Builders of small pick-and-place machines keep asking us for a ready-made horizontal axis, because they lose weeks building their own. I'd like a belt-driven linear module, motor included, at about 500 a year. It has to move 30 kg, centred on the carriage, over at least 500 mm at 1.5 m/s, starting and stopping at 8 m/s², with one move every 1.5 s, and come back to a position within 0.1 mm. If the control fails at that speed, the load must still stop inside the module. Customers screw their own flat plate to the carriage. Scraps of packaging fall on these machines from above, and greasing mustn't mean taking the module apart.

Some things are fixed. The motor is the 400 W, 230 V servo our customers' drives are set up for: 60 mm square, 120 long, 50 mm pilot, four M5 on a 70 mm circle, keyed shaft 14 x 30, 1.27 N m rated, 3.8 N m peak, 3,000 rpm. The frames are flat to 0.05 mm and have two rows of M6 bolts 100 mm apart, but the spacing along the rows differs from machine to machine. A replacement module has to go back in the same place. A cable duct runs alongside, starting 85 mm from the module's centre line and standing 85 mm above the frame. Above the duct there's room out to 200 mm from the centre line.

The machine's fence guards the moving load, but the drive end sticks out of the fence, so nobody may be able to touch a belt or pulley there. The metalwork needs a protective earth. One fitter should be able to lift the module, so keep it under 20 kg. I'm aiming for about €1,000 in parts and labour, with the motor. How and where it's made is up to you.

**Design reasoning**

**What the motor has to do**

The carriage, its guide blocks and the belt clamps will add about 2 kg to the 30 kg load. Accelerating 32 kg at 8 m/s² takes 256 N, and with some 20 N of seal and belt drag the belt must pull about 276 N. At 1.5 m/s each ramp lasts 0.19 s. Two ramps in every 1.5 s give a mean (rms) of 256 x √(0.375/1.5) = 128 N.

For the main belt I take a 5 mm round-tooth belt, 20 wide, with steel cords, because stretch would eat into the 0.1 mm. A 20-tooth pulley has a pitch radius of 15.9 mm. Driven directly, the motor's peak gives 3.8/0.0159 = 239 N, which is too little. A 4:1 reduction gives only 1.25 m/s, which is too slow. At 2.5:1 the carriage moves 40 mm per motor turn: 2 m/s at 3,000 rpm, about 597 N peak and 199 N rated before losses, which I list as 195.

**Getting the motor over the duct**

The usual reducer is a planetary gearbox in line with the drive shaft. But the shaft's axis is only 48 mm above the frame and the motor alone is 120 long, so the motor would lie in the duct, which starts 85 mm out and stands 85 high. A gearbox is also a large item in a €1,000 budget. A short toothed belt does both jobs. With 28 teeth on the motor, 70 on the shaft and a 318 mm belt of 3 mm pitch, the centres are 83 mm apart. That lifts the motor's axis from 48 to 131 mm above the frame.

The large pulley sits outside both shaft bearings, and each short-belt pulley has one flange, on opposite sides. A new belt slides on once the motor and its plate are off, and no bearing is disturbed. The motor plate closes the housing's far face and slides 2 mm up or down on it. A screw in a small bar lifts the motor by its flange to set the tension.

**Body and guidance**

A solid steel base, 140 x 20 x 825, would weigh 18 kg alone. I use an extruded 6063 channel with a hollow floor. Steel rails, 15 wide, go on milled seats 39 mm either side of the centre, and the belt runs between them. Four blocks, 86 mm apart along the axis, carry 350 N at rest with under 90 N each, against a rating of 7.8 kN.

Rail length sets the stroke. The blocks span 143 mm, and I want 10 mm of overrun and 13 mm of bumper squeeze at each end. A 690 rail leaves 501 mm, with the blocks right at the rail ends. The next hole pitch up, 750, gives 550 mm and keeps 5.5 mm of rail beyond the blocks.

A slot in the top would let the scraps in, or need a sealing strip that wears. I put a fixed roof over the top and bring the carriage out through a 15 mm gap in each side, between the base wall at 56 mm and the cover's edge at 71. The carriage's necks pass with 2.5 mm above and below. Its wings rise to 87 mm, 3 mm over the cover, so the customer's flat plate bridges it. The cover hangs on two screws at each end, 807 mm apart. Its 4 mm wall with sloping shoulders has a second moment of about 4,100 mm⁴ and sags about 0.3 mm under its own weight.

**Tension, shaft and stops**

The main belt is an open length, with both ends clamped under the carriage by eight teeth each. I estimate 400 N of pretension a run, so at rest the idler and the drive pulley each see 800 N. Near the ends of travel, this duty's 276 N loads the two sides of the belt unequally and can raise that to about 1,000 N. Two M5 screws pull the idler's axle outward, up to 5 mm. Turned unequally, they also steer the belt. Two set screws then lock the axle.

The drive shaft is C45. The main pulley sits 40 mm from one bearing and 21 mm from the other, so 1,000 N bends the shaft with 14 N m, or 42 MPa on the 15 mm diameter before the keyway is counted. Peak torque is 3.8 x 2.5 = 9.5 N m. A keyless locking assembly rated at 70 N m holds the large pulley.

Two polyurethane bumpers at each end stand on fixed pieces, so a hit doesn't go through the axle's adjusting screws. A full hit may still slip the tension block within its screw holes, so the belt's tension must be checked afterwards.

**Making 500 a year**

Base, cover, carriage and motor box have constant sections, so I extrude them and machine only the seats, ends, holes and openings. Both rail seats are cut in one set-up. One rail lies against a shoulder and the other is set parallel to it. The plates, blocks and drive housing are milled from 6061 bar and plate; at this volume a casting tool has little to pay it back. In the housing, the side plate's bore and the far bearing's seat are cut in one set-up, which keeps the shaft's bearings in line. The shaft and axle are turned and ground. Rails, guide blocks, belts, pulleys, bearings, bumpers and motor are bought.

Assembly starts with the rails, blocks and carriage, with the belt clamps hanging slack. The idler unit and the end plate follow, then the housing with its shaft already in. The main belt is threaded, clamped and tensioned, then the short belt and motor go on. Guard box, cover and end cap close it.

**Check against the brief**

- Stroke: met, 550 mm.
- Speed: met, 1.53 m/s at the speed limit below. The motor's rated speed would give 2 m/s.
- Load, acceleration and cycle: met by calculation, except for settling. The carriage is rated for 350 N; 276 N is needed of the 393 that the torque limit below leaves, and 128 N rms of about 175 left after losses. The load's inertia is large beside the rotor's, so gains must be set soft. Whether the axis then settles within the 1.5 s isn't shown, and must be worked out with the rotor's inertia. If it doesn't, the reduction can rise to 3.3:1 and still give 1.5 m/s at 3,000 rpm, but that needs other pulleys, another short belt and a wider drive housing.
- Short belt: at about 100 N a run it carries the 131 N this duty needs. Full motor peak would pull 284 N and slacken one run, which happens at 200 N, so the manual has the drive's torque limited to 2.5 N m. That pulls 187 N and still gives the carriage 393 N, but each run then needs at least 94 N, so the fitter must measure the tension. The belt's rated pull is still to be checked in its maker's table; if it's too low, a wider belt and pulleys are needed, in a deeper drive housing.
- Return within 0.1 mm: to be tested.
- Stop after a control fault: not met yet, and still to be tested. At 1.5 m/s, 32 kg carries 36 J and the motor may add 8 J; I estimate 50 J for a pair of bumpers. A runaway at 2 m/s carries 64 J, which is too much, so the manual has the drive's speed limited to 2,300 rpm. That is 1.53 m/s and 38 J, or 46 J with the motor's share. This is too close to my estimated 50 J to count as met, even for low loads: the bumper maker's figures must confirm it, or longer bumpers go in.
- End plate in that stop: the bumpers push above all six M4 screws. At an estimated 11.5 kN the top pair takes about 5.7 kN each, so all six are class 12.9, with a proof load of 8.5 kN. Their 10.5 mm of thread in the base holds about 10 kN. A tall load would also tip the carriage, and I haven't sized for that. The guide blocks, their screws and the rail screws must be worked out for the tallest load customers will carry; if they fall short, longer bumpers must soften the stop, and there are 50 mm of stroke to spare for them. Beyond what those can do, the manual must limit the load's height.
- Falling scraps: to be tested. A cover that stopped 2 mm short of the base's inner walls would shield the rails and belt from straight above, but scraps that land on the wall tops could slip in. The wall tops run from 60 to 66 mm off the centre line, so the cover reaches out to 66 and hides them. That puts the carriage's wings 3 mm further out again, from 69 to 79 mm.
- Greasing: to be tested. Elbow nipples on the guide blocks, pointing up at the side gaps, would sit only 3.5 mm past the carriage's end and need a nozzle less than 7 mm across, with the cover in the gun's way. So four M6 nipples stand on the end faces of the carriage's wings, and nothing has to come off. Drilled holes, plugged at the sides, lead from each to a port in its block's top, which an O-ring seals. A gun head up to 17 mm across fits between the cover's edge and the wall top, and clears the duct.
- Motor: met, it bolts to its own pilot and circle.
- Customer's plate: met, the wing tops have four M5 threads and two 5 mm dowel holes for it.
- Duct and side room: met. At its lowest setting the motor's underside is 99 mm up. It ends 181 mm from the centre line, and nothing below it passes 79 mm. Sensor flags on the wings have 6 mm left to the duct, so their screws need low heads.
- Frame: met. Two T-slots 100 mm apart take M6 nuts at any spacing, and two 6 mm dowel holes fix the position, once the customer has put matching dowels in the frame. One of them must be flattened, as the holes are 660 mm apart and two full dowels could bind.
- Drive end closed: met, by housing, side plate, motor plate, foot plate, box and lid. Inside the fence a finger can still reach the main belt through the side gaps.
- Earth: an M4 earth screw on the base, and the motor's own lead. Anodising insulates, so the fixed pieces are masked for it and stay bare where they meet, which costs some labour. Continuity through these joints is to be tested.
- Under 20 kg: about 16 kg by estimate, to be weighed.
- €1,000: not costed. The extrusions, the short belt in place of a gearbox and the standard bought parts serve it.

Two limits remain. Without power the carriage moves freely, so this is a horizontal axis only. And the customer's plate must come off before the cover can, so changing the main belt costs that extra step.

The model that follows has the short bumpers, and nothing in it is sized for tipping. I won't release the module until the tipping is worked out and the bumpers are confirmed.

design.py (build123d, millimetres) builds the pieces and their assembly, and ends with product, the parts list, where each made piece names the folder of its shop programs. Its other words: bodies: what moves as one, the first standing still; joins: how the copies of a body hold; joints: a tree, each at 0 in the pose drawn; after: joints that move first; flexible: thin and springy; stops: copies that meet at the end of a range; couples: gears, screws, belts and cables; cables: drawn only; order: each copy with the way it comes from, and how far; show: about six seconds of the product at work; stands: false if it is held, hung or bolted down; mounted: what a wall, door or bench holds; part_of: the larger machine; in_place: wound, tied or threaded where it sits; carries: the load of its use; yearly: how many are made in a year; spec: the ratings, loads, sizes and flows of such a product; harnesses: wires and cables with their ends, holds and runs, cut to length. Part 1 of 2:

FILE: design.py
"""Belt-driven linear module, size 140, 550 stroke, with a raised servo motor across the drive end."""
import math

from build123d import *


# Body outline, shared by base, cover and end cap
WIDTH, HEIGHT = 140, 84
SIDE_TOP, FLANK_Y, CROWN_Y, SHOULDER_ANGLE = 48, 66, 44, 15  # the flanks stand straight over the base's wall tops, to keep scraps off them
FOOT_R, SIDE_R, FLANK_R = 2, 15, 7
EDGE = 1  # chamfer on the plates
STAND_OFF = 0.5  # end cap and end plate stay clear of the mounting face

# End cap
CAP_T = 5
CAP_SCREWS = [(-64.5, 5.5), (64.5, 5.5)]

# Base
BASE_L, BASE_H = 825, 56
BASE_END = CAP_T + BASE_L
WALL_Y, GUTTER_Y, GUTTER_Z = 60, 50, 14
DECK_Y, DECK_Z, SEAT_Z, SHOULDER_Z = 29, 19, 20, 22.5
VOID_W, VOID_H, VOID_Z = 60, 9, 8.5
RELIEF = 0.5  # only the near rail and its blocks lie against a shoulder
LINE_Z, LINE_DEPTH = 14.5, 1
SLOT_I5, SIDE_SLOT_Z = (5, 1.8, 11.5, 6.35), 37  # profile slot I5 for sensors: mouth, lip, width, depth
SLOT_I6, FOOT_SLOT_Y = (6.2, 3, 16.3, 9.75), 50  # profile slot I6 for the mounting nuts
NUT_ENTRY = (25, SLOT_I6[2], 4, 4)  # the mounting nuts go in here: length, width, corner, depth
NUT_ENTRIES = [(35, s * FOOT_SLOT_Y) for s in (-1, 1)]
BASE_DOWELS, BASE_DOWEL_D, DOWEL_DEPTH = [(115, -36), (775, -36)], 6, 8  # H7, under the near rail
BASE_SCREWS = [(s * y, z) for s in (-1, 1) for y, z in ((36, 11), (64.5, 20), (64.5, 47))]
CAP_NOTCHES = [(s * WIDTH / 2, SIDE_SLOT_Z) for s in (-1, 1)]
EARTH, EARTH_WASHER_T, EARTH_LUG_T, EARTH_LEAD = Vector(770, WIDTH / 2, 23), 0.5, 0.8, 50  # earth point M4

# Low profile rails and blocks, size 15
RAIL_L, RAIL_W, RAIL_H, RAIL_PITCH, RAIL_HOLES, RAIL_SINK = 750, 15, 12.5, 60, 13, 5.3
RAIL_X, RAIL_Y = 445, 39
BLOCK_L, BLOCK_STEEL, BLOCK_W, BLOCK_H, BLOCK_GAP, BLOCK_HOLES, BLOCK_THREAD = 57, 40, 34, 24, 4.5, 26, 6
BLOCK_X = 43
BLOCK_PORT, PORT_D, PORT_RING_D = 24, 3, 6  # grease port in the block's top, toward the carriage's end, and its O-ring
BLOCK_THREADS = [(a * BLOCK_HOLES / 2, b * BLOCK_HOLES / 2) for a in (-1, 1) for b in (-1, 1)]
RAIL_SCREWS = [(RAIL_X + (k - (RAIL_HOLES - 1) / 2) * RAIL_PITCH, s * RAIL_Y) for s in (-1, 1) for k in range(RAIL_HOLES)]

# Belts and pulleys, round-tooth 5M and 3M
MAIN_PITCH, MAIN_W, MAIN_TEETH, IDLER_TEETH = 5, 20, 20, 24
SHORT_PITCH, SHORT_W, SHORT_L, SMALL_TEETH, LARGE_TEETH = 3, 15, 318, 28, 70
TOOTH = {5: (0.57, 1.17, 2.9, 2), 3: (0.38, 0.8, 1.7, 1.15)}  # by pitch: land under and back over the pitch line, tooth width, height
GROOVE = {5: (3.2, 2.2), 3: (1.9, 1.3)}  # by pitch: width, depth
MAIN_R, IDLER_R = (n * MAIN_PITCH / math.tau for n in (MAIN_TEETH, IDLER_TEETH))
SMALL_R, LARGE_R = (n * SHORT_PITCH / math.tau for n in (SMALL_TEETH, LARGE_TEETH))
MAIN_FACE, MAIN_FLANGE, MAIN_FLANGE_D, IDLER_FLANGE_D = 22, 1.5, 36, 42
SHORT_FACE, SHORT_FLANGE, SMALL_FLANGE_D, LARGE_FLANGE_D = 17, 1, 32, 70  # one flange each, on opposite sides, so the belt slides on
HUB_D, HUB_L, SET_SCREW_L = 30, 7, 5  # motor pulley; its set screws take thread locker, like all clamping screws
HUB_MIDDLE = SHORT_FACE / 2 + SHORT_FLANGE + HUB_L / 2
BUSH_D, BUSH_L, BUSH_SCREWS, BUSH_CIRCLE = 28, 17, 4, 20.5  # locking assembly 15 x 28 in the large pulley
WHEEL_W = MAIN_FACE + 2 * MAIN_FLANGE
IDLER_X, DRIVE_X, AXIS_Z, SHORT_Y = 45, 885, 48, 40
IDLER_Z = AXIS_Z + MAIN_R - IDLER_R  # the upper run is level
BELT_LINE = Vector(DRIVE_X - IDLER_X, AXIS_Z - IDLER_Z)
SHORT_RUNS = SHORT_L - math.pi * (SMALL_R + LARGE_R)
MOTOR_Z = (SHORT_RUNS + math.sqrt(SHORT_RUNS**2 - 8 * (LARGE_R - SMALL_R) ** 2)) / 4  # over the drive shaft
LEAD = MAIN_TEETH * MAIN_PITCH * SMALL_TEETH / LARGE_TEETH  # travel for one turn of the motor
STROKE, OVERRUN = 550, 10

# Cover
COVER_T, COVER_EDGE_Z, COVER_GAP = 4, 71, 0.5
COVER_SCREW_X, COVER_SCREW_Y = (16, 823), 21
UNDER_COVER = HEIGHT - COVER_T
COVER_SCREWS = [(x, s * COVER_SCREW_Y) for x in COVER_SCREW_X for s in (-1, 1)]

# Carriage; its heights are over the floor
CARRIAGE_L, CARRIAGE_X = 150, 170
WING_Y, WING_T, WING_LOW, WING_TOP = 74, 10, 58.5, 87
WING_HOLES = [(x, s * WING_Y) for s in (-1, 1) for x in (-60, 60)]
WING_DOWELS, WING_DOWEL_D = [(0, s * WING_Y) for s in (-1, 1)], 5  # H7
FLAG_HOLES = [(-34, 72), (34, 72)]
LEG_Y, LEG_Z, LIP_H = (19.5, 57), SEAT_Z + BLOCK_H, 3
SADDLE_Y, SADDLE_Z, NECK_Y, NECK_Z, BLOCK_SCREW_Z = 32, 75, 44, 68.5, 64
CLAMP_Z = AXIS_Z + MAIN_R - TOOTH[MAIN_PITCH][0]
CHANNEL_W, CHANNEL_Z = MAIN_W + 1, AXIS_Z + MAIN_R + TOOTH[MAIN_PITCH][1] - 0.3  # squeezes the belt
BLOCK_SCREWS = [(a * BLOCK_X + x, b * RAIL_Y + y) for a in (-1, 1) for b in (-1, 1) for x, y in BLOCK_THREADS]

# Greasing: from a nipple M6 on the wing's end into a cross hole, plugged at the side, and down to the block's port
NIPPLE_Y, NIPPLE_THREAD, NIPPLE_OUT, GREASE_Z = 70, 5, 10, (WING_LOW + NECK_Z) / 2
NIPPLES = [(s * NIPPLE_Y, GREASE_Z) for s in (-1, 1)]
GREASE_HOLES = [(s * (BLOCK_X + BLOCK_PORT), GREASE_Z) for s in (-1, 1)]

# Belt clamps: they hang slack on their screws while the belt's ends are pushed in up to the sight holes
CLAMP_TEETH, CLAMP_W, CLAMP_T, CLAMP_X, CLAMP_GROOVE, GROOVE_L = 8, 38, 10, 52.5, 3.175, 23.5
CLAMP_L = CLAMP_TEETH * MAIN_PITCH
CLAMP_HOLES = [(a * 12.5, b * 15) for a in (-1, 1) for b in (-1, 1)]
CLAMP_SCREWS = [(s * CLAMP_X + x, y) for s in (-1, 1) for x, y in CLAMP_HOLES]
SIGHT_HOLES, SIGHT_D = [(s * (CLAMP_X - CLAMP_L / 2), 0) for s in (-1, 1)], 8

# Tension block, fixed to the base, and the idler axle that slides in it
TENSION_END, TENSION_W, POST_W, STEP_Z, TENSION_WEB, GAP_R = 60, 92, 56, 71, 9, 7.5
TENSION_SCREWS = [(x, s * RAIL_Y) for x in (13, 33, 53) for s in (-1, 1)]
SHIM_D, SHIM_T = 16, 1  # shims and spacer bear on the inner rings only
IDLER_GAP = WHEEL_W + 2 * SHIM_T + 0.2
AXLE_D, AXLE_L, TAKE_UP = 12, 63, 5
GUIDE_W, GUIDE_H, GUIDE_R, GUIDE_END = 69, AXLE_D + 0.05, 3.5, IDLER_X - TAKE_UP - AXLE_D / 2
JACKS, JACK_SINK = [(s * 26.5, IDLER_Z) for s in (-1, 1)], 9  # they pull the axle
AXLE_LOCKS, AXLE_LOCK_SINK = [(s * 18, IDLER_Z) for s in (-1, 1)], 16  # they push it back against the jack screws

# Bumpers, on the tension block and on the end plate
BUMPER_D, BUMPER_H, BUMPER_THREAD, BUMPER_STUD = 25, 25, 6, 12
BUMPERS = [(s * 31, 57) for s in (-1, 1)]

# Drive end plate, and the stop block that carries the cover and ends the bumpers' stroke
PLATE_T, PLATE_CORNER = 14, 7
WINDOW_W, WINDOW_H, WINDOW_R = 30, 40, 7.5
STOP_T, STOP_W, STOP_LOW, STOP_CORNER = 12, 52, 68, 4
LOW_SCREWS, HIGH_SCREWS = [(-21, 28), (21, 28)], [(-10, 74), (10, 74)]

# Drive housing and side plate; x and z from the drive shaft
HOUSING_HALF = DRIVE_X - BASE_END - PLATE_T
NEAR_Y, FAR_Y, HOUSING_LOW, HOUSING_TOP = -40, 53, -46, 40
SMALL_BORE, SMALL_BORE_Y, SHAFT_HOLE, LARGE_BORE, LARGE_BORE_Y = 42, 16, 30, 74, 29  # the large pulley lies outside both bearings
HOUSING_SCREWS = [(-HOUSING_HALF, y, z - AXIS_Z) for y, z in LOW_SCREWS + HIGH_SCREWS]
WINDOW_DEPTH = HOUSING_HALF - 4
SIDE_W, SIDE_H, SIDE_T, SIDE_SPIGOT, CORNER = 70, 78, 10, 4, 2
SIDE_SCREWS = [(a * 24, b * 27) for a in (-1, 1) for b in (-1, 1)]
BEARING_6001, BEARING_6003 = (12, 17.1, 28, 8), (17, 22.8, 35, 10)  # bore, inner ring, outside, width
SPACER_L = WHEEL_W - 2 * BEARING_6001[3]  # between the idler's bearings
END_PLAY, RING_RELIEF_D, RING_RELIEF = 0.3, 22, 1
FAR_SEAT_Y = SMALL_BORE_Y + BEARING_6003[3] + END_PLAY
SLIP, SPIGOT_SLIP, PRESS, HUB_PRESS = 0.02, 0.06, 0.01, 0.03  # off a ground shaft, off a milled spigot, on a turning inner ring's seat, on a hub's seat
IDLER_PRESS = 0.02  # off the idler's bearing seats, N7: the outer rings turn, in aluminium

# Drive shaft, along y, with a keyway DIN 6885 A
SHAFT_D, NECK_D, COLLAR_D, SHAFT_CHAMFER, LEAD_IN, CENTRE_DEPTH = 15, 14, 20, 0.5, 2, 2.5
NEAR_SHOULDER, BUSH_Y = NEAR_Y + SIDE_SPIGOT, SHORT_Y - SHORT_FACE / 2 - SHORT_FLANGE
SHAFT_STEPS = [  # diameter, from, to; a cone leads from the neck and the far end up to the next seat
    (BEARING_6001[0] + PRESS, NEAR_SHOULDER - BEARING_6001[3], NEAR_SHOULDER),  # shaft seat 6001, m5
    (NECK_D, NEAR_SHOULDER, -WHEEL_W / 2 - LEAD_IN),
    (SHAFT_D + HUB_PRESS, -WHEEL_W / 2, WHEEL_W / 2),  # drive pulley, s6
    (COLLAR_D, WHEEL_W / 2, SMALL_BORE_Y),
    (BEARING_6003[0] + PRESS, SMALL_BORE_Y, FAR_SEAT_Y),  # shaft seat 6003, m5
    (SHAFT_D - SLIP, FAR_SEAT_Y + LEAD_IN, BUSH_Y + BUSH_L)]  # locking assembly, h8, set flush with the end
UNDERCUT_W, UNDERCUT = 1.1, 0.2
UNDERCUTS = [(SHAFT_STEPS[0][0], NEAR_SHOULDER - UNDERCUT_W), (SHAFT_STEPS[2][0], WHEEL_W / 2 - UNDERCUT_W), (SHAFT_STEPS[4][0], SMALL_BORE_Y)]  # seat, from
KEY_W, KEY_L, KEY_IN_SHAFT, KEY_IN_HUB = 5, 20, 3, 2.3

# Foot plate, motor box and lid, which guard the short belt; x and z from the drive shaft
FOOT_T, FOOT_FRONT, FOOT_CORNER = 10, -49, 12
FOOT_SCREWS = [(s * x, y) for x, y in ((31, -35), (18, 8)) for s in (-1, 1)]
NOTCH_X, NOTCH_W = 23, 12  # a notch for each run of the short belt
BOX_W, BOX_NEAR, BOX_FAR, BOX_H, LID_T = 70, -31, FAR_Y - 0.5, 65, 3
BOX_LOW = HOUSING_TOP + FOOT_T
BOX_TOP = BOX_LOW + BOX_H
BOX_WALL, BOX_BACK, BOSS_D, ARCH_R = 4, 9, 9, 19
LID_SCREWS = [(s * 23, y) for y in (-18, 48) for s in (-1, 1)]
BOX_SCREWS = [(s * x, y) for x, y in (LID_SCREWS[1], (29, 8)) for s in (-1, 1)]

# Motor plate: it slides on the housing's far face and closes it; x and z from the drive shaft
MOTOR_PLATE_T, MOTOR_PLATE_TOP = 8, MOTOR_Z + 32
MOTOR_PLATE_LOW, MOTOR_PLATE_STEP, LIFT = -41, 32, 2  # it slides this far up or down
LOCK_X, LOCK_Z, LOCK_THREAD = 36.5, 26, 13.5
LOCK_SCREWS = [(a * LOCK_X, b * LOCK_Z) for b in (-1, 1) for a in (-1, 1)]
BAR_T, BAR_H, LIFT_SCREW_L = 10, 9, 35  # jack bar under the upper lock screws; its screw lifts the motor by the flange

# Servo motor: standard face servo 60
MOTOR_SQ, MOTOR_PILOT, MOTOR_PILOT_H, MOTOR_CIRCLE, MOTOR_FLANGE = 60, 50, 3, 70, 7.5
MOTOR_SHAFT_D, MOTOR_SHAFT_L, MOTOR_L, ENCODER_L = 14, 30, 120, 54
STATOR_COVE, ENCODER_COVE, SEAM = 13, 11, 1  # the coves along the corners leave room for the screws
MOTOR_Y = FAR_Y + MOTOR_PLATE_T
MOTOR_SCREWS = [(MOTOR_CIRCLE / 2 * math.cos(math.radians(a)), MOTOR_CIRCLE / 2 * math.sin(math.radians(a))) for a in (45, 135, 225, 315)]
GLAND_D, GLAND_H, GLAND_Y, POWER_LEAD = 12, 21, 53, 14
OUTLET_W, OUTLET_L, OUTLET_H, OUTLET_Y, ENCODER_LEAD = 36, 18, 10, 113, 41
PLINTH_L, PLINTH_H = 23, 2.5

# Metric screws by thread: pitch, clearance hole, counterbore and its depth, head, key
SCREW = {3: (0.5, 3.4, 6.5, 3.5, 5.5, 2.5), 4: (0.7, 4.5, 8, 4.5, 7, 3), 5: (0.8, 5.5, 9.5, 5.5, 8.5, 4), 6: (1, 6.6, 11, 6.5, 10, 5)}
THREAD = {3: 8, 4: 12, 5: 12.5, 6: 14}  # usual depth of a blind thread
SEAT_THREAD, FLAG_THREAD = 11.5, 8
SUNK_HEAD = 6.72  # countersunk M3
REAM, REAM_RUN_OUT = 0.2, 1.5  # a blind reamed hole is drilled this much smaller and deeper

X, Y, Z = Vector(1, 0, 0), Vector(0, 1, 0), Vector(0, 0, 1)
UP, DOWN = (Align.CENTER, Align.CENTER, Align.MIN), (Align.CENTER, Align.CENTER, Align.MAX)


def on_x(x, places):
    return [(x, y, z) for y, z in places]


def on_y(y, places):
    return [(x, y, z) for x, z in places]


def on_z(z, places):
    return [(x, y, z) for x, y in places]


def across(y):
    """Sketch plane at this y, with x and z as its axes; it looks toward -y."""
    return Plane.XZ.offset(-y)


def facing(way, points):
    return [Plane(p, z_dir=way).location for p in points]


def core(d):
    return round(d - SCREW[d][0], 1)


def drilled(d, depth):
    return depth + 3 * SCREW[d][0]


def tapped(way, points, d, depth=None):
    """Blind threads in a face that looks this way."""
    depth = depth or THREAD[d]
    with Locations(*facing(way, points)):
        Cylinder(d / 2, depth, align=DOWN, mode=Mode.SUBTRACT)
        Cylinder(core(d) / 2, drilled(d, depth), align=DOWN, mode=Mode.SUBTRACT)


def holes(way, points, d, depth):
    with Locations(*facing(way, points)):
        Cylinder(d / 2, depth, align=DOWN, mode=Mode.SUBTRACT)


def reamed(way, points, d):
    holes(way, points, d, DOWEL_DEPTH)
    holes(way, points, d - REAM, DOWEL_DEPTH + REAM_RUN_OUT)


def counterbored(way, points, d, depth, sink=None):
    holes(way, points, SCREW[d][1], depth)
    holes(way, points, SCREW[d][2], sink or SCREW[d][3])


def countersunk(way, points):
    with Locations(*facing(way, points)):
        CounterSinkHole(SCREW[3][1] / 2, SUNK_HEAD / 2, counter_sink_angle=90)


def centre_hole(way, point):
    with Locations(*facing(way, [point])):
        Cone(0, CENTRE_DEPTH * math.tan(math.radians(30)), CENTRE_DEPTH, align=DOWN, mode=Mode.SUBTRACT)


def symmetric(half):
    """An outline from the corners (u, v, radius) of its right half."""
    corners = half + [(-u, v, r) for u, v, r in reversed(half)]
    with BuildSketch() as outline:
        Polygon(*[c[:2] for c in corners], align=None)
        for u, v, r in corners:
            if r:
                fillet(outline.vertices().sort_by_distance((u, v, 0))[0], r)
    return outline.sketch


def plate(u0, u1, v0, v1, corner=0):
    """A rectangle with chamfered corners."""
    with BuildSketch() as outline:
        with Locations(((u0 + u1) / 2, (v0 + v1) / 2)):
            Rectangle(u1 - u0, v1 - v0)
        if corner:
            chamfer(outline.vertices(), corner)
    return outline.sketch


def body_outline(low=0):
    flank_z = HEIGHT - (FLANK_Y - CROWN_Y) * math.tan(math.radians(SHOULDER_ANGLE))
    return symmetric([(WIDTH / 2, low, FOOT_R), (WIDTH / 2, SIDE_TOP, SIDE_R), (FLANK_Y, BASE_H, 0), (FLANK_Y, flank_z, FLANK_R), (CROWN_Y, HEIGHT, 0)])


def t_slot(mouth, lip, width, depth):
    return symmetric([(mouth / 2, -1, 0), (mouth / 2, lip, 0.4), (width / 2, lip, 0.4), (width / 2, depth - (width - mouth) / 2, 0.4), (mouth / 2, depth, 0.4)])


def base_section():
    shoulder = RAIL_Y + RAIL_W / 2
    with BuildSketch() as section:
        add(body_outline())
        add(plate(-WIDTH, WIDTH, BASE_H, HEIGHT), mode=Mode.SUBTRACT)
        add(symmetric([(DECK_Y - 1, DECK_Z, 0), (DECK_Y, SEAT_Z, 0), (shoulder, SEAT_Z, 0), (shoulder, SHOULDER_Z, 0), (GUTTER_Y, SHOULDER_Z, 1),
                       (GUTTER_Y, GUTTER_Z, 3), (WALL_Y, GUTTER_Z, 3), (WALL_Y, HEIGHT, 0)]), mode=Mode.SUBTRACT)
        fillet(section.vertices().group_by(Axis.Y)[-1], 2)
        add(plate(shoulder, shoulder + RELIEF, SEAT_Z, SHOULDER_Z), mode=Mode.SUBTRACT)
        with Locations((0, VOID_Z)):
            RectangleRounded(VOID_W, VOID_H, 3, mode=Mode.SUBTRACT)
        with Locations((-FOOT_SLOT_Y, 0), (FOOT_SLOT_Y, 0)):
            add(t_slot(*SLOT_I6), mode=Mode.SUBTRACT)
        for side in (-1, 1):
            with Locations(Location((side * WIDTH / 2, SIDE_SLOT_Z), side * 90)):
                add(t_slot(*SLOT_I5), mode=Mode.SUBTRACT)
            with Locations((side * WIDTH / 2, LINE_Z)):
                RegularPolygon(LINE_DEPTH, 4, mode=Mode.SUBTRACT)
    return section.sketch


def make_base():
    with BuildPart() as base:
        with BuildSketch(Plane.YZ.offset(CAP_T)):
            add(base_section())
        extrude(amount=BASE_L)
        tapped(Z, on_z(SEAT_Z, RAIL_SCREWS), 4, SEAT_THREAD)
        tapped(Z, on_z(SEAT_Z, TENSION_SCREWS), 5, SEAT_THREAD)
        tapped(-X, on_x(CAP_T, CAP_SCREWS), 3)
        tapped(X, on_x(BASE_END, BASE_SCREWS), 4)
        holes(Y, [EARTH], 4, WIDTH / 2 - WALL_Y)
        holes(-Z, on_z(0, BASE_DOWELS), BASE_DOWEL_D, DOWEL_DEPTH)
        with BuildSketch():
            with Locations(*NUT_ENTRIES):
                RectangleRounded(*NUT_ENTRY[:3])
        extrude(amount=NUT_ENTRY[3], mode=Mode.SUBTRACT)
    return base.part


def cover_section():
    with BuildSketch() as section:
        add(body_outline())
        add(offset(body_outline(), -COVER_T, mode=Mode.PRIVATE), mode=Mode.SUBTRACT)
        add(plate(-WIDTH, WIDTH, 0, COVER_EDGE_Z), mode=Mode.SUBTRACT)
        fillet(section.vertices().group_by(Axis.Y)[0], 0.8)
    return section.sketch


def make_cover():
    with BuildPart() as cover:
        with BuildSketch(Plane.YZ.offset(CAP_T + COVER_GAP)):
            add(cover_section())
        extrude(amount=BASE_L - 2 * COVER_GAP)
        countersunk(Z, on_z(HEIGHT, COVER_SCREWS))
    return cover.part


def make_end_cap():
    with BuildPart() as cap:
        with BuildSketch(Plane.YZ):
            add(body_outline(STAND_OFF))
        extrude(amount=CAP_T)
        chamfer(cap.edges().group_by(Axis.X)[0], EDGE)
        holes(-X, on_x(0, CAP_NOTCHES), SLOT_I5[0], CAP_T)
        countersunk(-X, on_x(0, CAP_SCREWS))
    return cap.part


def carriage_section():
    inner, outer, lip = WING_Y - WING_T / 2, WING_Y + WING_T / 2, RAIL_Y - BLOCK_W / 2
    with BuildSketch() as section:
        add(symmetric([(CHANNEL_W / 2, CHANNEL_Z, 0), (CHANNEL_W / 2, CLAMP_Z, 0), (LEG_Y[0], CLAMP_Z, 0), (LEG_Y[0], LEG_Z - LIP_H, 0), (lip, LEG_Z - LIP_H, 0),
                       (lip, LEG_Z, 0), (LEG_Y[1], LEG_Z, 0), (LEG_Y[1], WING_LOW, 2), (outer - 2 * EDGE, WING_LOW, 0), (outer, WING_LOW + 2 * EDGE, 0),
                       (outer, WING_TOP - EDGE, 0), (outer - EDGE, WING_TOP, 0), (inner + EDGE, WING_TOP, 0), (inner, WING_TOP - EDGE, 0),
                       (inner, NECK_Z, 1), (NECK_Y, NECK_Z, 3), (SADDLE_Y, SADDLE_Z, 3)]))
        add(plate(lip - RELIEF, lip, LEG_Z - LIP_H, LEG_Z), mode=Mode.SUBTRACT)
    return section.sketch


def make_carriage():
    with BuildPart() as carriage:
        with BuildSketch(Plane.YZ):
            add(carriage_section())
        extrude(amount=CARRIAGE_L / 2, both=True)
        counterbored(Z, on_z(SADDLE_Z, BLOCK_SCREWS), 4, SADDLE_Z - LEG_Z, SADDLE_Z - BLOCK_SCREW_Z)  # square block 15
        counterbored(Z, on_z(SADDLE_Z, CLAMP_SCREWS), 4, SADDLE_Z - CLAMP_Z)
        holes(Z, on_z(SADDLE_Z, SIGHT_HOLES), SIGHT_D, SADDLE_Z - CLAMP_Z)
        tapped(Z, on_z(WING_TOP, WING_HOLES), 5)
        reamed(Z, on_z(WING_TOP, WING_DOWELS), WING_DOWEL_D)
        for side in (-1, 1):
            tapped(side * Y, on_y(side * (WING_Y + WING_T / 2), FLAG_HOLES), 5, FLAG_THREAD)
            tapped(side * X, on_x(side * CARRIAGE_L / 2, NIPPLES), 6, NIPPLE_THREAD + 0.5)
            holes(side * Y, on_y(side * (WING_Y + WING_T / 2), GREASE_HOLES), 4, SET_SCREW_L + 0.5)
            holes(side * Y, on_y(side * (WING_Y + WING_T / 2), GREASE_HOLES), core(4), WING_Y + WING_T / 2 - RAIL_Y + 2)
            holes(-Z, [(x, side * RAIL_Y, LEG_Z) for x, _ in GREASE_HOLES], PORT_D, GREASE_Z - LEG_Z)
    return carriage.part


def make_belt_clamp():
    with BuildPart() as groove:  # for 5M teeth
        with BuildSketch():
            SlotOverall(GROOVE_L, CLAMP_GROOVE, rotation=90)
        extrude(amount=-GROOVE[MAIN_PITCH][1])
        fillet(groove.edges().group_by(Axis.Z)[0], 0.49 * CLAMP_GROOVE)
    with BuildPart() as clamp:
        Box(CLAMP_L, CLAMP_W, CLAMP_T, align=DOWN)
        with GridLocations(MAIN_PITCH, 1, CLAMP_TEETH, 1):
            add(groove.part, mode=Mode.SUBTRACT)
        holes(Z, on_z(0, CLAMP_HOLES), 4, CLAMP_T)
    return clamp.part


def tension_outline():
    with BuildSketch() as outline:
        add(plate(CAP_T, TENSION_END, -TENSION_W / 2, TENSION_W / 2))
        with Locations((CAP_T + TENSION_WEB, 0)):
            RectangleRounded(TENSION_END, IDLER_GAP, GAP_R, align=(Align.MIN, Align.CENTER), mode=Mode.SUBTRACT)
    return outline.sketch


def axle_guide():
    with BuildSketch() as guide:
        with Locations((0, IDLER_Z)):
            RectangleRounded(GUIDE_W, GUIDE_H, GUIDE_R)
    return guide.sketch


def make_tension_block():
    with BuildPart() as block:
        with BuildSketch(Plane.XY.offset(SEAT_Z)):
            add(tension_outline())
        extrude(amount=UNDER_COVER - SEAT_Z)
        with Locations(*[(TENSION_END / 2, s * (POST_W + TENSION_W) / 4, STEP_Z) for s in (-1, 1)]):
            Box(TENSION_END, (TENSION_W - POST_W) / 2, HEIGHT, align=UP, mode=Mode.SUBTRACT)
        with BuildSketch(Plane.YZ.offset(GUIDE_END)):
            add(axle_guide())
        extrude(amount=TENSION_END - GUIDE_END, mode=Mode.SUBTRACT)
        counterbored(Z, on_z(STEP_Z, TENSION_SCREWS), 5, STEP_Z - SEAT_Z)
        counterbored(-X, on_x(CAP_T, JACKS), 5, GUIDE_END - CAP_T, JACK_SINK)
        holes(-X, on_x(CAP_T, AXLE_LOCKS), SCREW[4][1], AXLE_LOCK_SINK)
        holes(-X, on_x(CAP_T, AXLE_LOCKS), 4, GUIDE_END - CAP_T)
        tapped(X, on_x(TENSION_END, BUMPERS), BUMPER_THREAD)
        tapped(Z, on_z(UNDER_COVER, COVER_SCREWS[:2]), 3)
    return block.part


def make_idler_axle():
    with BuildPart() as axle:
        Cylinder((AXLE_D - SLIP) / 2, AXLE_L)
        chamfer(axle.edges().filter_by(GeomType.CIRCLE), SHAFT_CHAMFER)
        holes(-X, [(-AXLE_D / 2, 0, y) for y, _ in JACKS], 5, AXLE_D)
    return axle.part


def belt_window(z):
    with BuildSketch() as window:
        with Locations((0, z)):
            RectangleRounded(WINDOW_W, WINDOW_H, WINDOW_R)
    return window.sketch


def end_plate_outline():
    with BuildSketch() as outline:
        add(plate(-WIDTH / 2, WIDTH / 2, STAND_OFF, HEIGHT))
        chamfer(outline.vertices().group_by(Axis.Y)[-1], PLATE_CORNER)
        fillet(outline.vertices().group_by(Axis.Y)[0], FOOT_R)
    return outline.sketch


def make_end_plate():
    with BuildPart() as end:
        with BuildSketch(Plane.YZ):
            add(end_plate_outline())
            add(belt_window(AXIS_Z), mode=Mode.SUBTRACT)
        extrude(amount=PLATE_T)
        counterbored(X, on_x(PLATE_T, BASE_SCREWS), 4, PLATE_T)
        holes(X, on_x(PLATE_T, LOW_SCREWS + HIGH_SCREWS), SCREW[5][1], PLATE_T)
        holes(X, on_x(PLATE_T, BUMPERS), BUMPER_THREAD, PLATE_T)
    return end.part


def stop_outline():
    with BuildSketch() as outline:
        add(plate(-STOP_W / 2, STOP_W / 2, STOP_LOW, UNDER_COVER))
        chamfer(outline.vertices().group_by(Axis.Y)[0], STOP_CORNER)
    return outline.sketch


def make_stop_block():
    with BuildPart() as block:
        with BuildSketch(Plane.YZ):
            add(stop_outline())
        extrude(amount=-STOP_T)
        counterbored(-X, on_x(-STOP_T, HIGH_SCREWS), 5, STOP_T)
        tapped(Z, [(x - BASE_END, y, UNDER_COVER) for x, y in COVER_SCREWS[2:]], 3)
    return block.part


def belt_room(low_r, high_r, high_z):
    """Room round a belt: a circle about the origin, one above it, and their tangents."""
    lean = math.asin((low_r - high_r) / high_z)
    with BuildSketch() as room:
        with BuildLine():
            low, high = (low_r * math.cos(lean), low_r * math.sin(lean)), (high_r * math.cos(lean), high_z + high_r * math.sin(lean))
            Line(low, high)
            ThreePointArc(high, (0, high_z + high_r), (-high[0], high[1]))
            Line((-high[0], high[1]), (-low[0], low[1]))
            ThreePointArc((-low[0], low[1]), (0, -low_r), low)
        make_face()
    return room.sketch


def short_belt_room():
    return belt_room(LARGE_BORE / 2, ARCH_R, MOTOR_Z + LIFT)


def make_drive_housing():
    with BuildPart() as housing:
        with BuildSketch(across(FAR_Y)):
            add(plate(-HOUSING_HALF, HOUSING_HALF, HOUSING_LOW, HOUSING_TOP))
            Circle(SHAFT_HOLE / 2, mode=Mode.SUBTRACT)
        extrude(amount=FAR_Y - NEAR_Y)
        holes(-Y, [(0, NEAR_Y, 0)], SMALL_BORE, SMALL_BORE_Y - NEAR_Y)
        holes(-Y, [(0, NEAR_Y, 0)], BEARING_6003[2], FAR_SEAT_Y - NEAR_Y)  # housing seat 6003
        with BuildSketch(across(FAR_Y)):
            add(short_belt_room())
        extrude(amount=FAR_Y - LARGE_BORE_Y, mode=Mode.SUBTRACT)
        with BuildSketch(Plane.YZ.offset(-HOUSING_HALF)):
            add(belt_window(0))
        extrude(amount=WINDOW_DEPTH, mode=Mode.SUBTRACT)
        tapped(-X, HOUSING_SCREWS, 5)
        tapped(-Y, on_y(NEAR_Y, SIDE_SCREWS), 6)
        tapped(Y, on_y(FAR_Y, LOCK_SCREWS), 4, LOCK_THREAD)
        tapped(Z, on_z(HOUSING_TOP, FOOT_SCREWS), 4)
    return housing.part


def side_outline():
    return plate(-SIDE_W / 2, SIDE_W / 2, -SIDE_H / 2, SIDE_H / 2, CORNER)


def make_side_plate():
    _, _, outside, wide = BEARING_6001
    with BuildPart() as side:
        extrude(side_outline(), SIDE_T)
        chamfer(side.edges().group_by(Axis.Z)[-1], EDGE)
        Cylinder((SMALL_BORE - SPIGOT_SLIP) / 2, SIDE_SPIGOT, align=DOWN)
        holes(-Z, [(0, 0, -SIDE_SPIGOT)], outside, wide)  # housing seat 6001
        holes(-Z, [(0, 0, -SIDE_SPIGOT)], RING_RELIEF_D, wide + RING_RELIEF)
        counterbored(Z, on_z(SIDE_T, SIDE_SCREWS), 6, SIDE_T)
    return side.part


def keyway():
    with BuildSketch() as slot:
        SlotOverall(KEY_L, KEY_W, rotation=90)
    return slot.sketch


def make_drive_shaft():
    near, far = SHAFT_STEPS[0][1], SHAFT_STEPS[-1][2]
    with BuildPart() as shaft:
        with BuildSketch():
            Polygon((0, near), *[(d / 2, y) for d, *ends in SHAFT_STEPS for y in ends], (0, far), align=None)
            for d, y in UNDERCUTS:
                add(plate(d / 2 - UNDERCUT, d, y, y + UNDERCUT_W), mode=Mode.SUBTRACT)
        revolve(axis=Axis.Y)
        rims = shaft.edges().filter_by(GeomType.CIRCLE).group_by(Axis.Y)
        chamfer(rims[0] + rims[-1], SHAFT_CHAMFER)
        centre_hole(-Y, (0, near, 0))
        centre_hole(Y, (0, far, 0))
        with BuildSketch(Plane.XY.offset(SHAFT_D / 2 - KEY_IN_SHAFT)):
            add(keyway())
        extrude(amount=KEY_W, mode=Mode.SUBTRACT)
    return shaft.part


def foot_outline():
    with BuildSketch() as outline:
        add(plate(FOOT_FRONT, HOUSING_HALF, NEAR_Y, BOX_FAR, CORNER))
        with Locations((FOOT_FRONT, BOX_FAR)):
            RegularPolygon(FOOT_CORNER, 4, mode=Mode.SUBTRACT)
        with Locations((-NOTCH_X, FAR_Y), (NOTCH_X, FAR_Y)):
            SlotOverall(2 * (FAR_Y - LARGE_BORE_Y), NOTCH_W, rotation=90, mode=Mode.SUBTRACT)
    return outline.sketch


def make_foot_plate():
    with BuildPart() as foot:
        extrude(foot_outline(), FOOT_T)
        counterbored(Z, on_z(FOOT_T, FOOT_SCREWS), 4, FOOT_T)
        counterbored(-Z, on_z(0, BOX_SCREWS), 4, FOOT_T)
    return foot.part


def box_outline():
    return plate(-BOX_W / 2, BOX_W / 2, BOX_NEAR, BOX_FAR, CORNER)


def box_section():
    inside = BOX_W / 2 - BOX_WALL
    with BuildSketch() as section:
        add(box_outline())
        add(plate(-inside, inside, BOX_NEAR + BOX_WALL, BOX_FAR - BOX_BACK), mode=Mode.SUBTRACT)
        for x, y in BOX_SCREWS:  # screw ribs on the side walls
            with Locations((x, y)):
                Circle(BOSS_D / 2)
            add(plate(*sorted((x, math.copysign(inside, x))), y - BOSS_D / 2, y + BOSS_D / 2))
        fillet([v for v in section.vertices() if abs(abs(v.X) - inside) < 0.01], 1)
    return section.sketch


def make_motor_box():
    with BuildPart() as box:
        with BuildSketch(Plane.XY.offset(BOX_LOW)):
            add(box_section())
        extrude(amount=BOX_H)
        with BuildSketch(across(BOX_FAR)):
            add(short_belt_room())
        extrude(amount=BOX_BACK, mode=Mode.SUBTRACT)
        tapped(Z, on_z(BOX_TOP, LID_SCREWS), 3)
        tapped(-Z, on_z(BOX_LOW, BOX_SCREWS), 4)
    return box.part


def make_box_lid():
    with BuildPart() as lid:
        extrude(box_outline(), LID_T)
        chamfer(lid.edges().group_by(Axis.Z)[-1], EDGE)
        countersunk(Z, on_z(LID_T, LID_SCREWS))
    return lid.part


def motor_plate_outline():
    step = HOUSING_HALF - BOX_W / 2
    return symmetric([(HOUSING_HALF, MOTOR_PLATE_LOW, CORNER), (HOUSING_HALF, MOTOR_PLATE_STEP, CORNER), (BOX_W / 2, MOTOR_PLATE_STEP + step, 8), (BOX_W / 2, MOTOR_PLATE_TOP, CORNER)])


def lock_slots():
    with BuildSketch() as slots:
        with Locations(*LOCK_SCREWS):
            SlotCenterToCenter(2 * LIFT, SCREW[4][1], rotation=90)
    return slots.sketch


def make_motor_plate():
    with BuildPart() as mount:
        with BuildSketch():
            add(motor_plate_outline())
            add(lock_slots(), mode=Mode.SUBTRACT)
        extrude(amount=-MOTOR_PLATE_T)
        holes(Z, [(0, MOTOR_Z, 0)], MOTOR_PILOT, MOTOR_PLATE_T)
        holes(Z, [(x, MOTOR_Z + y, 0) for x, y in MOTOR_SCREWS], 5, MOTOR_PLATE_T)
    return mount.part


def bar_outline():
    with BuildSketch() as outline:
        SlotCenterToCenter(2 * LOCK_X, BAR_H)
    return outline.sketch


def make_jack_bar():
    with BuildPart() as bar:
        extrude(bar_outline(), BAR_T)
        holes(Z, [(s * LOCK_X, 0, BAR_T) for s in (-1, 1)], SCREW[4][1], BAR_T)
        holes(Y, [(0, BAR_H / 2, BAR_T / 2)], 5, BAR_H)
    return bar.part


# Bought parts

def make_motor():
    half, joint = MOTOR_SQ / 2, MOTOR_L - ENCODER_L
    with BuildPart() as motor:
        with BuildSketch(across(0)):
            add(plate(-half, half, -half, half, 3))
        extrude(amount=-MOTOR_FLANGE)
        for size, cove, start, end in ((MOTOR_SQ, STATOR_COVE, MOTOR_FLANGE, joint - SEAM), (MOTOR_SQ - 2 * SEAM, STATOR_COVE + SEAM, joint - SEAM, joint), (MOTOR_SQ, ENCODER_COVE, joint, MOTOR_L)):
            with BuildSketch(across(end)):
                Rectangle(size, size)
                with GridLocations(MOTOR_SQ, MOTOR_SQ, 2, 2):
                    Circle(cove, mode=Mode.SUBTRACT)
            extrude(amount=end - start)
        chamfer(motor.edges().group_by(Axis.Y)[-1], EDGE)
        with BuildSketch(Plane.XY.offset(half)):
            with Locations((0, MOTOR_L - EDGE - OUTLET_L / 2)):
                RectangleRounded(OUTLET_W, OUTLET_L, 2)
        extrude(amount=OUTLET_H, taper=5)
        with BuildSketch(Plane.XY.offset(half)):
            with Locations((0, MOTOR_L - EDGE - PLINTH_L / 2)):
                RectangleRounded(OUTLET_W, PLINTH_L, 2)
        extrude(amount=PLINTH_H)
        with Locations((0, GLAND_Y, half)):
            Cylinder(GLAND_D / 2 + 1, GLAND_H / 3, align=UP)
            Cylinder(GLAND_D / 2, GLAND_H, align=UP)
        with Locations(across(0)):
            Cylinder(MOTOR_PILOT / 2, MOTOR_PILOT_H, align=UP)
        holes(-Y, on_y(0, MOTOR_SCREWS), SCREW[5][1], MOTOR_FLANGE)
        holes(-Y, [(0, -MOTOR_PILOT_H, 0)], MOTOR_SHAFT_D + 0.2, MOTOR_PILOT_H + ENCODER_L + 1)
    return motor.part


def make_motor_shaft():
    with BuildPart() as shaft:
        with BuildSketch(across(ENCODER_L)):
            Circle(MOTOR_SHAFT_D / 2)
        extrude(amount=ENCODER_L + MOTOR_SHAFT_L)
        with BuildSketch(Plane.XY.offset(MOTOR_SHAFT_D / 2 - KEY_IN_SHAFT)):
            with Locations((0, -(MOTOR_SHAFT_L + MOTOR_PILOT_H) / 2)):
                SlotOverall(25, KEY_W, rotation=90)
        extrude(amount=KEY_W)
    return shaft.part


def toothed_wheel(teeth, pitch, face, flange, flange_d, sides=(-1, 1)):
    """About z, the middle of its face at z = 0, a groove toward +y."""
    r = teeth * pitch / math.tau - TOOTH[pitch][0]
    with BuildPart() as wheel:
        with BuildSketch():
            Circle(r)
            with PolarLocations(r, teeth, 90):
                SlotOverall(2 * GROOVE[pitch][1], GROOVE[pitch][0], mode=Mode.SUBTRACT)
        extrude(amount=face / 2, both=True)
        with Locations(*[(0, 0, s * (face + flange) / 2) for s in sides]):
            Cylinder(flange_d / 2, flange)
    return wheel.part


def keyed_bore(d):
    """The keyway lies toward +y."""
    with BuildSketch() as bore:
        Circle(d / 2)
        Rectangle(KEY_W, d / 2 + KEY_IN_HUB, align=(Align.CENTER, Align.MIN))
    return bore.sketch


def make_drive_pulley():
    with BuildPart() as pulley:
        add(toothed_wheel(MAIN_TEETH, MAIN_PITCH, MAIN_FACE, MAIN_FLANGE, MAIN_FLANGE_D))
        extrude(keyed_bore(SHAFT_D), WHEEL_W, both=True, mode=Mode.SUBTRACT)
    return pulley.part


def make_large_pulley():
    with BuildPart() as pulley:
        add(toothed_wheel(LARGE_TEETH, SHORT_PITCH, SHORT_FACE, SHORT_FLANGE, LARGE_FLANGE_D, [-1]))
        Hole(BUSH_D / 2)
    return pulley.part


def make_motor_pulley():
    with BuildPart() as pulley:
        add(toothed_wheel(SMALL_TEETH, SHORT_PITCH, SHORT_FACE, SHORT_FLANGE, SMALL_FLANGE_D, [1]))
        with Locations((0, 0, HUB_MIDDLE)):
            Cylinder(HUB_D / 2, HUB_L)
        extrude(keyed_bore(MOTOR_SHAFT_D), MOTOR_SHAFT_L, both=True, mode=Mode.SUBTRACT)
        for way in (Y, X):
            holes(way, [HUB_D / 2 * way + HUB_MIDDLE * Z], 4, HUB_D / 2)
    return pulley.part


def make_idler_pulley():
    _, _, outside, wide = BEARING_6001
    with BuildPart() as pulley:
        add(toothed_wheel(IDLER_TEETH, MAIN_PITCH, MAIN_FACE, MAIN_FLANGE, IDLER_FLANGE_D))
        Hole(outside / 2 - 1.5)
        for side in (-1, 1):
            holes(side * Z, [(0, 0, side * WHEEL_W / 2)], outside - IDLER_PRESS, wide)
    return pulley.part


def make_locking_assembly():
    """Drawn as tightened."""
    with BuildPart() as rings:
        add(make_ring(SHAFT_D - SLIP, BUSH_D, BUSH_L))
        with Locations((0, 0, BUSH_L)):
            with PolarLocations(BUSH_CIRCLE / 2, BUSH_SCREWS):
                add(make_screw(4, 10))
    return rings.part


def belt(pitch, width, r1, r2, centres):
    """Round pulley 1 at the origin and pulley 2 on +y, a tooth at the far side of pulley 1."""
    land, back, tooth_w, tooth_h = TOOTH[pitch]
    lean = math.asin((r1 - r2) / centres)
    arc, run = r1 * (math.pi / 2 + lean), centres * math.cos(lean)
    length = 2 * (arc + run + r2 * (math.pi / 2 - lean))

    def point(s, depth):
        if s > length / 2:
            x, y = point(length - s, depth)
            return -x, y
        if s < arc + run:
            angle, ahead = min(s, arc) / r1 - math.pi / 2, max(s - arc, 0)
            return (r1 - depth) * math.cos(angle) - ahead * math.sin(lean), (r1 - depth) * math.sin(angle) + ahead * math.cos(lean)
        angle = lean + (s - arc - run) / r2
        return (r2 - depth) * math.cos(angle), centres + (r2 - depth) * math.sin(angle)

    teeth = round(length / pitch)
    tooth = [(-0.5, 0), (-0.46, 0.55), (-0.17, 1), (0.17, 1), (0.46, 0.55), (0.5, 0)]
    with BuildPart() as loop:
        with BuildSketch():
            add(belt_room(r1 + back, r2 + back, centres))
            Polygon(*[point(k * length / teeth + u * tooth_w, land + v * tooth_h) for k in range(teeth) for u, v in tooth], align=None, mode=Mode.SUBTRACT)
        extrude(amount=width / 2, both=True)
    return loop.part


def make_main_belt():
    return belt(MAIN_PITCH, MAIN_W, IDLER_R, MAIN_R, BELT_LINE.length)  # an open length that ends in the clamps, drawn closed


def make_short_belt():
    return belt(SHORT_PITCH, SHORT_W, LARGE_R, SMALL_R, MOTOR_Z)


def rail_section(play):
    w, waist = RAIL_W / 2 + play, RAIL_W / 2 - 2 + play
    return symmetric([(w, 0, 0), (w, 5.5, 0), (waist, 7.2, 0), (waist, 8.5, 0), (w, 10, 0), (w, RAIL_H - 0.7 + play, 0), (w - 0.7, RAIL_H + play, 0)])


def make_rail():
    with BuildPart() as rail:
        with BuildSketch(Plane.YZ):
            add(rail_section(0))
        extrude(amount=RAIL_L / 2, both=True)
        with Locations((0, 0, RAIL_H)):
            with GridLocations(RAIL_PITCH, 1, RAIL_HOLES, 1):
                CounterBoreHole(SCREW[4][1] / 2, 7.5 / 2, RAIL_SINK)
    return rail.part


def make_guide_block():
    with BuildPart() as block:
        with Locations((0, 0, BLOCK_GAP)):
            Box(BLOCK_STEEL, BLOCK_W, BLOCK_H - BLOCK_GAP, align=UP)
            Box(BLOCK_L, BLOCK_W - 1, BLOCK_H - BLOCK_GAP - 1, align=UP)  # end caps and wipers
        with Locations((BLOCK_PORT, 0, BLOCK_H - 1)):
            Cylinder(PORT_RING_D / 2, 1, align=UP)  # the port's O-ring, drawn squeezed
        holes(Z, [(BLOCK_PORT, 0, BLOCK_H)], PORT_D, 4)
        with BuildSketch(Plane.YZ):
            add(rail_section(0.05))
        extrude(amount=BLOCK_L / 2, both=True, mode=Mode.SUBTRACT)
        holes(Z, on_z(BLOCK_H, BLOCK_THREADS), 4, BLOCK_THREAD)
    return block.part


def make_grease_nipple():
    with BuildPart() as nipple:
        Cylinder(3, NIPPLE_THREAD, align=DOWN)
        with BuildSketch():
            RegularPolygon(3.5, 6, major_radius=False)
        extrude(amount=3)
        Cylinder(2.25, NIPPLE_OUT, align=UP)
        with Locations((0, 0, NIPPLE_OUT - 3)):
            Cylinder(3.25, 2, align=UP)
    return nipple.part


def make_ring(bore, outside, thick):
    with BuildPart() as ring:
        Cylinder(outside / 2, thick, align=UP)
        Hole(bore / 2)
    return ring.part


def make_bearing(bore, ring, outside, wide):
    return make_ring(bore, ring, wide), make_ring(ring + 0.2, outside, wide)


def make_key():
    with BuildPart() as key:
        with BuildSketch():
            SlotOverall(KEY_L, KEY_W)
        extrude(amount=KEY_W)
        chamfer(key.edges().group_by(Axis.Z)[0] + key.edges().group_by(Axis.Z)[-1], 0.3)
    return key.part


def make_bumper():
    with BuildPart() as bumper:
        Cylinder(BUMPER_D / 2, BUMPER_H, align=UP)
        fillet(bumper.edges().group_by(Axis.Z)[-1], 2)
        Cylinder(BUMPER_THREAD / 2, BUMPER_STUD, align=DOWN)
    return bumper.part


def socket(z, key, depth):
    with BuildPart() as hexagon:
        with BuildSketch(Plane.XY.offset(z)):
            RegularPolygon(key / 2, 6, major_radius=False)
        extrude(amount=-depth)
    return hexagon.part


def make_screw(d, length):
    *_, head, key = SCREW[d]
    with BuildPart() as screw:
        Cylinder(head / 2, d, align=UP)
        chamfer(screw.edges().group_by(Axis.Z)[-1], d / 10)
        Cylinder(d / 2, length, align=DOWN)
        add(socket(d, key, 0.55 * d), mode=Mode.SUBTRACT)
    return screw.part


def make_sunk_screw(length):
    with BuildPart() as screw:
        Cone(1.5, SUNK_HEAD / 2, SUNK_HEAD / 2 - 1.5, align=DOWN)
        Cylinder(1.5, length, align=DOWN)
        add(socket(0, 2, 1.3), mode=Mode.SUBTRACT)
    return screw.part


def make_set_screw(d, length):
    with BuildPart() as screw:
        Cylinder(d / 2, length, align=DOWN)
        add(socket(0, d / 2, d / 2), mode=Mode.SUBTRACT)
    return screw.part

if __name__ == "__main__":
    drive, idler, slide = Pos(DRIVE_X, 0, AXIS_Z), Pos(IDLER_X, 0, IDLER_Z), Pos(CARRIAGE_X, 0, 0)
    motor_axis = drive * Pos(0, 0, MOTOR_Z)
    rotor = motor_axis * Rot(0, 180 / SMALL_TEETH, 0)
    to_near, to_far = Plane.XZ.location, Plane(origin=(0, 0, 0), x_dir=-X, z_dir=Y).location
    along_belt = idler * to_near * Rot(0, 0, -BELT_LINE.get_angle(Y))
    motor_pulley, near_seat, far_seat = rotor * Pos(0, SHORT_Y, 0) * to_far, drive * Pos(0, NEAR_SHOULDER, 0) * to_near, drive * Pos(0, SMALL_BORE_Y, 0) * to_far
    set_screws = [Plane((r + SET_SCREW_L) * way + HUB_MIDDLE * Z, z_dir=way).location for way, r in ((Y, MOTOR_SHAFT_D / 2 - KEY_IN_SHAFT + KEY_W), (X, MOTOR_SHAFT_D / 2))]
    idler_bearings = [idler * side * Pos(0, 0, WHEEL_W / 2 - BEARING_6001[3]) for side in (to_near, to_far)]
    nipples = [place for a in (-1, 1) for place in facing(a * X, on_x(a * CARRIAGE_L / 2, NIPPLES))]
    plugs = [place for s in (-1, 1) for place in facing(s * Y, on_y(s * (WING_Y + WING_T / 2), GREASE_HOLES))]
    inner_6001, outer_6001 = make_bearing(*BEARING_6001)
    inner_6003, outer_6003 = make_bearing(*BEARING_6003)
    rail, block, nipple, clamp, bumper = make_rail(), make_guide_block(), make_grease_nipple(), make_belt_clamp(), make_bumper()
    m4 = {length: make_screw(4, length) for length in (16, 20, 25, 30)}
    m5 = {length: make_screw(5, length) for length in (16, 25, 30, 40, 55)}
    m6, sunk10, sunk12, set_screw, axle_lock = make_screw(6, 16), make_sunk_screw(10), make_sunk_screw(12), make_set_screw(4, SET_SCREW_L), make_set_screw(4, 20)
    washer4, washer5, shim = make_ring(4.3, 9, 0.8), make_ring(5.3, 10, 1), make_ring(AXLE_D, SHIM_D, SHIM_T)
    locks = [drive * p for p in facing(Y, on_y(MOTOR_Y, LOCK_SCREWS))]
    sink = SCREW[4][3]
    assembly = Compound(children=[
        Pos() * make_base(),  # Base-1
        Pos() * make_cover(),  # Cover-1
        Pos() * make_end_cap(),  # End cap-1
        Pos(BASE_END, 0, 0) * make_end_plate(),  # End plate-1
        Pos(BASE_END, 0, 0) * make_stop_block(),  # Stop block-1
        Pos() * make_tension_block(),  # Tension block-1
        idler * to_near * make_idler_axle(),  # Idler axle-1
        along_belt * make_idler_pulley(),  # Idler pulley-1
        *[place * inner_6001 for place in idler_bearings],  # Idler bearing inner
        *[place * outer_6001 for place in idler_bearings],  # Idler bearing outer
        *[idler * side * Pos(0, 0, WHEEL_W / 2) * shim for side in (to_near, to_far)],  # Shim
        idler * to_near * Pos(0, 0, -SPACER_L / 2) * make_ring(AXLE_D, SHIM_D, SPACER_L),  # Spacer-1
        *[Pos(RAIL_X, s * RAIL_Y, SEAT_Z) * rail for s in (-1, 1)],  # Rail
        *[slide * Pos(a * BLOCK_X, s * RAIL_Y, SEAT_Z) * Rot(0, 0, 90 - 90 * a) * block for a in (-1, 1) for s in (-1, 1)],  # Guide block
        *[slide * place * nipple for place in nipples],  # Grease nipple
        *[slide * place * set_screw for place in plugs],  # Plug screw
        slide * make_carriage(),  # Carriage-1
        *[slide * Pos(s * CLAMP_X, 0, CLAMP_Z) * clamp for s in (-1, 1)],  # Belt clamp
        along_belt * make_main_belt(),  # Main belt-1
        drive * Pos(0, SHORT_Y, 0) * to_near * make_short_belt(),  # Short belt-1
        drive * make_drive_housing(),  # Drive housing-1
        drive * Pos(0, NEAR_Y, 0) * to_near * make_side_plate(),  # Side plate-1
        drive * make_drive_shaft(),  # Drive shaft-1
        drive * Pos(0, 0, SHAFT_D / 2 - KEY_IN_SHAFT) * Rot(0, 0, 90) * make_key(),  # Key-1
        drive * to_near * make_drive_pulley(),  # Drive pulley-1
        drive * Pos(0, SHORT_Y, 0) * to_far * make_large_pulley(),  # Large pulley-1
        drive * Pos(0, BUSH_Y, 0) * to_far * make_locking_assembly(),  # Locking assembly-1
        motor_pulley * make_motor_pulley(),  # Motor pulley-1
        *[motor_pulley * place * set_screw for place in set_screws],  # Set screw
        near_seat * inner_6001,  # Shaft bearing inner-1
        near_seat * outer_6001,  # Shaft bearing outer-1
        far_seat * inner_6003,  # Far bearing inner-1
        far_seat * outer_6003,  # Far bearing outer-1
        drive * Pos(0, 0, HOUSING_TOP) * make_foot_plate(),  # Foot plate-1
        drive * make_motor_box(),  # Motor box-1
        drive * Pos(0, 0, BOX_TOP) * make_box_lid(),  # Box lid-1
        drive * Pos(0, MOTOR_Y, 0) * to_far * make_motor_plate(),  # Motor plate-1
        drive * Pos(0, MOTOR_Y, LOCK_Z) * to_far * make_jack_bar(),  # Jack bar-1
        motor_axis * Pos(0, MOTOR_Y, 0) * make_motor(),  # Motor-1
        rotor * Pos(0, MOTOR_Y, 0) * make_motor_shaft(),  # Motor shaft-1
        *[p * bumper for p in facing(X, on_x(TENSION_END, BUMPERS)) + facing(-X, on_x(BASE_END, BUMPERS))],  # Bumper
        *[p * m4[16] for p in facing(Z, on_z(SEAT_Z + RAIL_H - RAIL_SINK, RAIL_SCREWS))],  # Rail screw
        *[slide * p * m4[25] for p in facing(Z, on_z(BLOCK_SCREW_Z, BLOCK_SCREWS))],  # Carriage screw
        *[slide * p * m4[16] for p in facing(Z, on_z(SADDLE_Z - sink, CLAMP_SCREWS))],  # Clamp screw
        *[p * m5[55] for p in facing(Z, on_z(STEP_Z - SCREW[5][3], TENSION_SCREWS))],  # Tension block screw
        *[p * m5[40] for p in facing(-X, on_x(CAP_T + JACK_SINK, JACKS))],  # Jack screw
        *[p * axle_lock for p in facing(-X, on_x(IDLER_X - (AXLE_D - SLIP) / 2 - 20, AXLE_LOCKS))],  # Axle lock screw
        *[p * m4[20] for p in facing(X, on_x(BASE_END + PLATE_T - sink, BASE_SCREWS))],  # End plate screw
        *[p * m5[25] for p in facing(-X, on_x(BASE_END, LOW_SCREWS))],  # Housing screw
        *[p * m5[30] for p in facing(-X, on_x(BASE_END - STOP_T + SCREW[5][3], HIGH_SCREWS))],  # Stop block screw
        *[drive * p * m6 for p in facing(-Y, on_y(NEAR_Y - SIDE_T + SCREW[6][3], SIDE_SCREWS))],  # Side plate screw
        *[drive * p * m4[16] for p in facing(Z, on_z(BOX_LOW - sink, FOOT_SCREWS))],  # Foot screw
        *[drive * p * m4[16] for p in facing(-Z, on_z(HOUSING_TOP + sink, BOX_SCREWS))],  # Box screw
        *[motor_axis * p * washer5 for p in facing(Y, on_y(MOTOR_Y + MOTOR_FLANGE, MOTOR_SCREWS))],  # Motor washer
        *[motor_axis * p * m5[16] for p in facing(Y, on_y(MOTOR_Y + MOTOR_FLANGE + 1, MOTOR_SCREWS))],  # Motor screw
        *[p * washer4 for p in locks[:2]],  # Lock washer
        *[p * Pos(0, 0, 0.8) * m4[20] for p in locks[:2]],  # Lock screw
        *[p * Pos(0, 0, BAR_T) * m4[30] for p in locks[2:]],  # Jack bar screw
        motor_axis * Pos(0, MOTOR_Y + BAR_T / 2, -MOTOR_SQ / 2 - LIFT_SCREW_L) * Rot(180, 0, 0) * make_set_screw(5, LIFT_SCREW_L),  # Lift screw-1
        *[drive * p * sunk10 for p in facing(Z, on_z(BOX_TOP + LID_T, LID_SCREWS))],  # Lid screw
        *[p * sunk10 for p in facing(Z, on_z(HEIGHT, COVER_SCREWS))],  # Cover screw
        *[p * sunk12 for p in facing(-X, on_x(0, CAP_SCREWS))],  # Cap screw
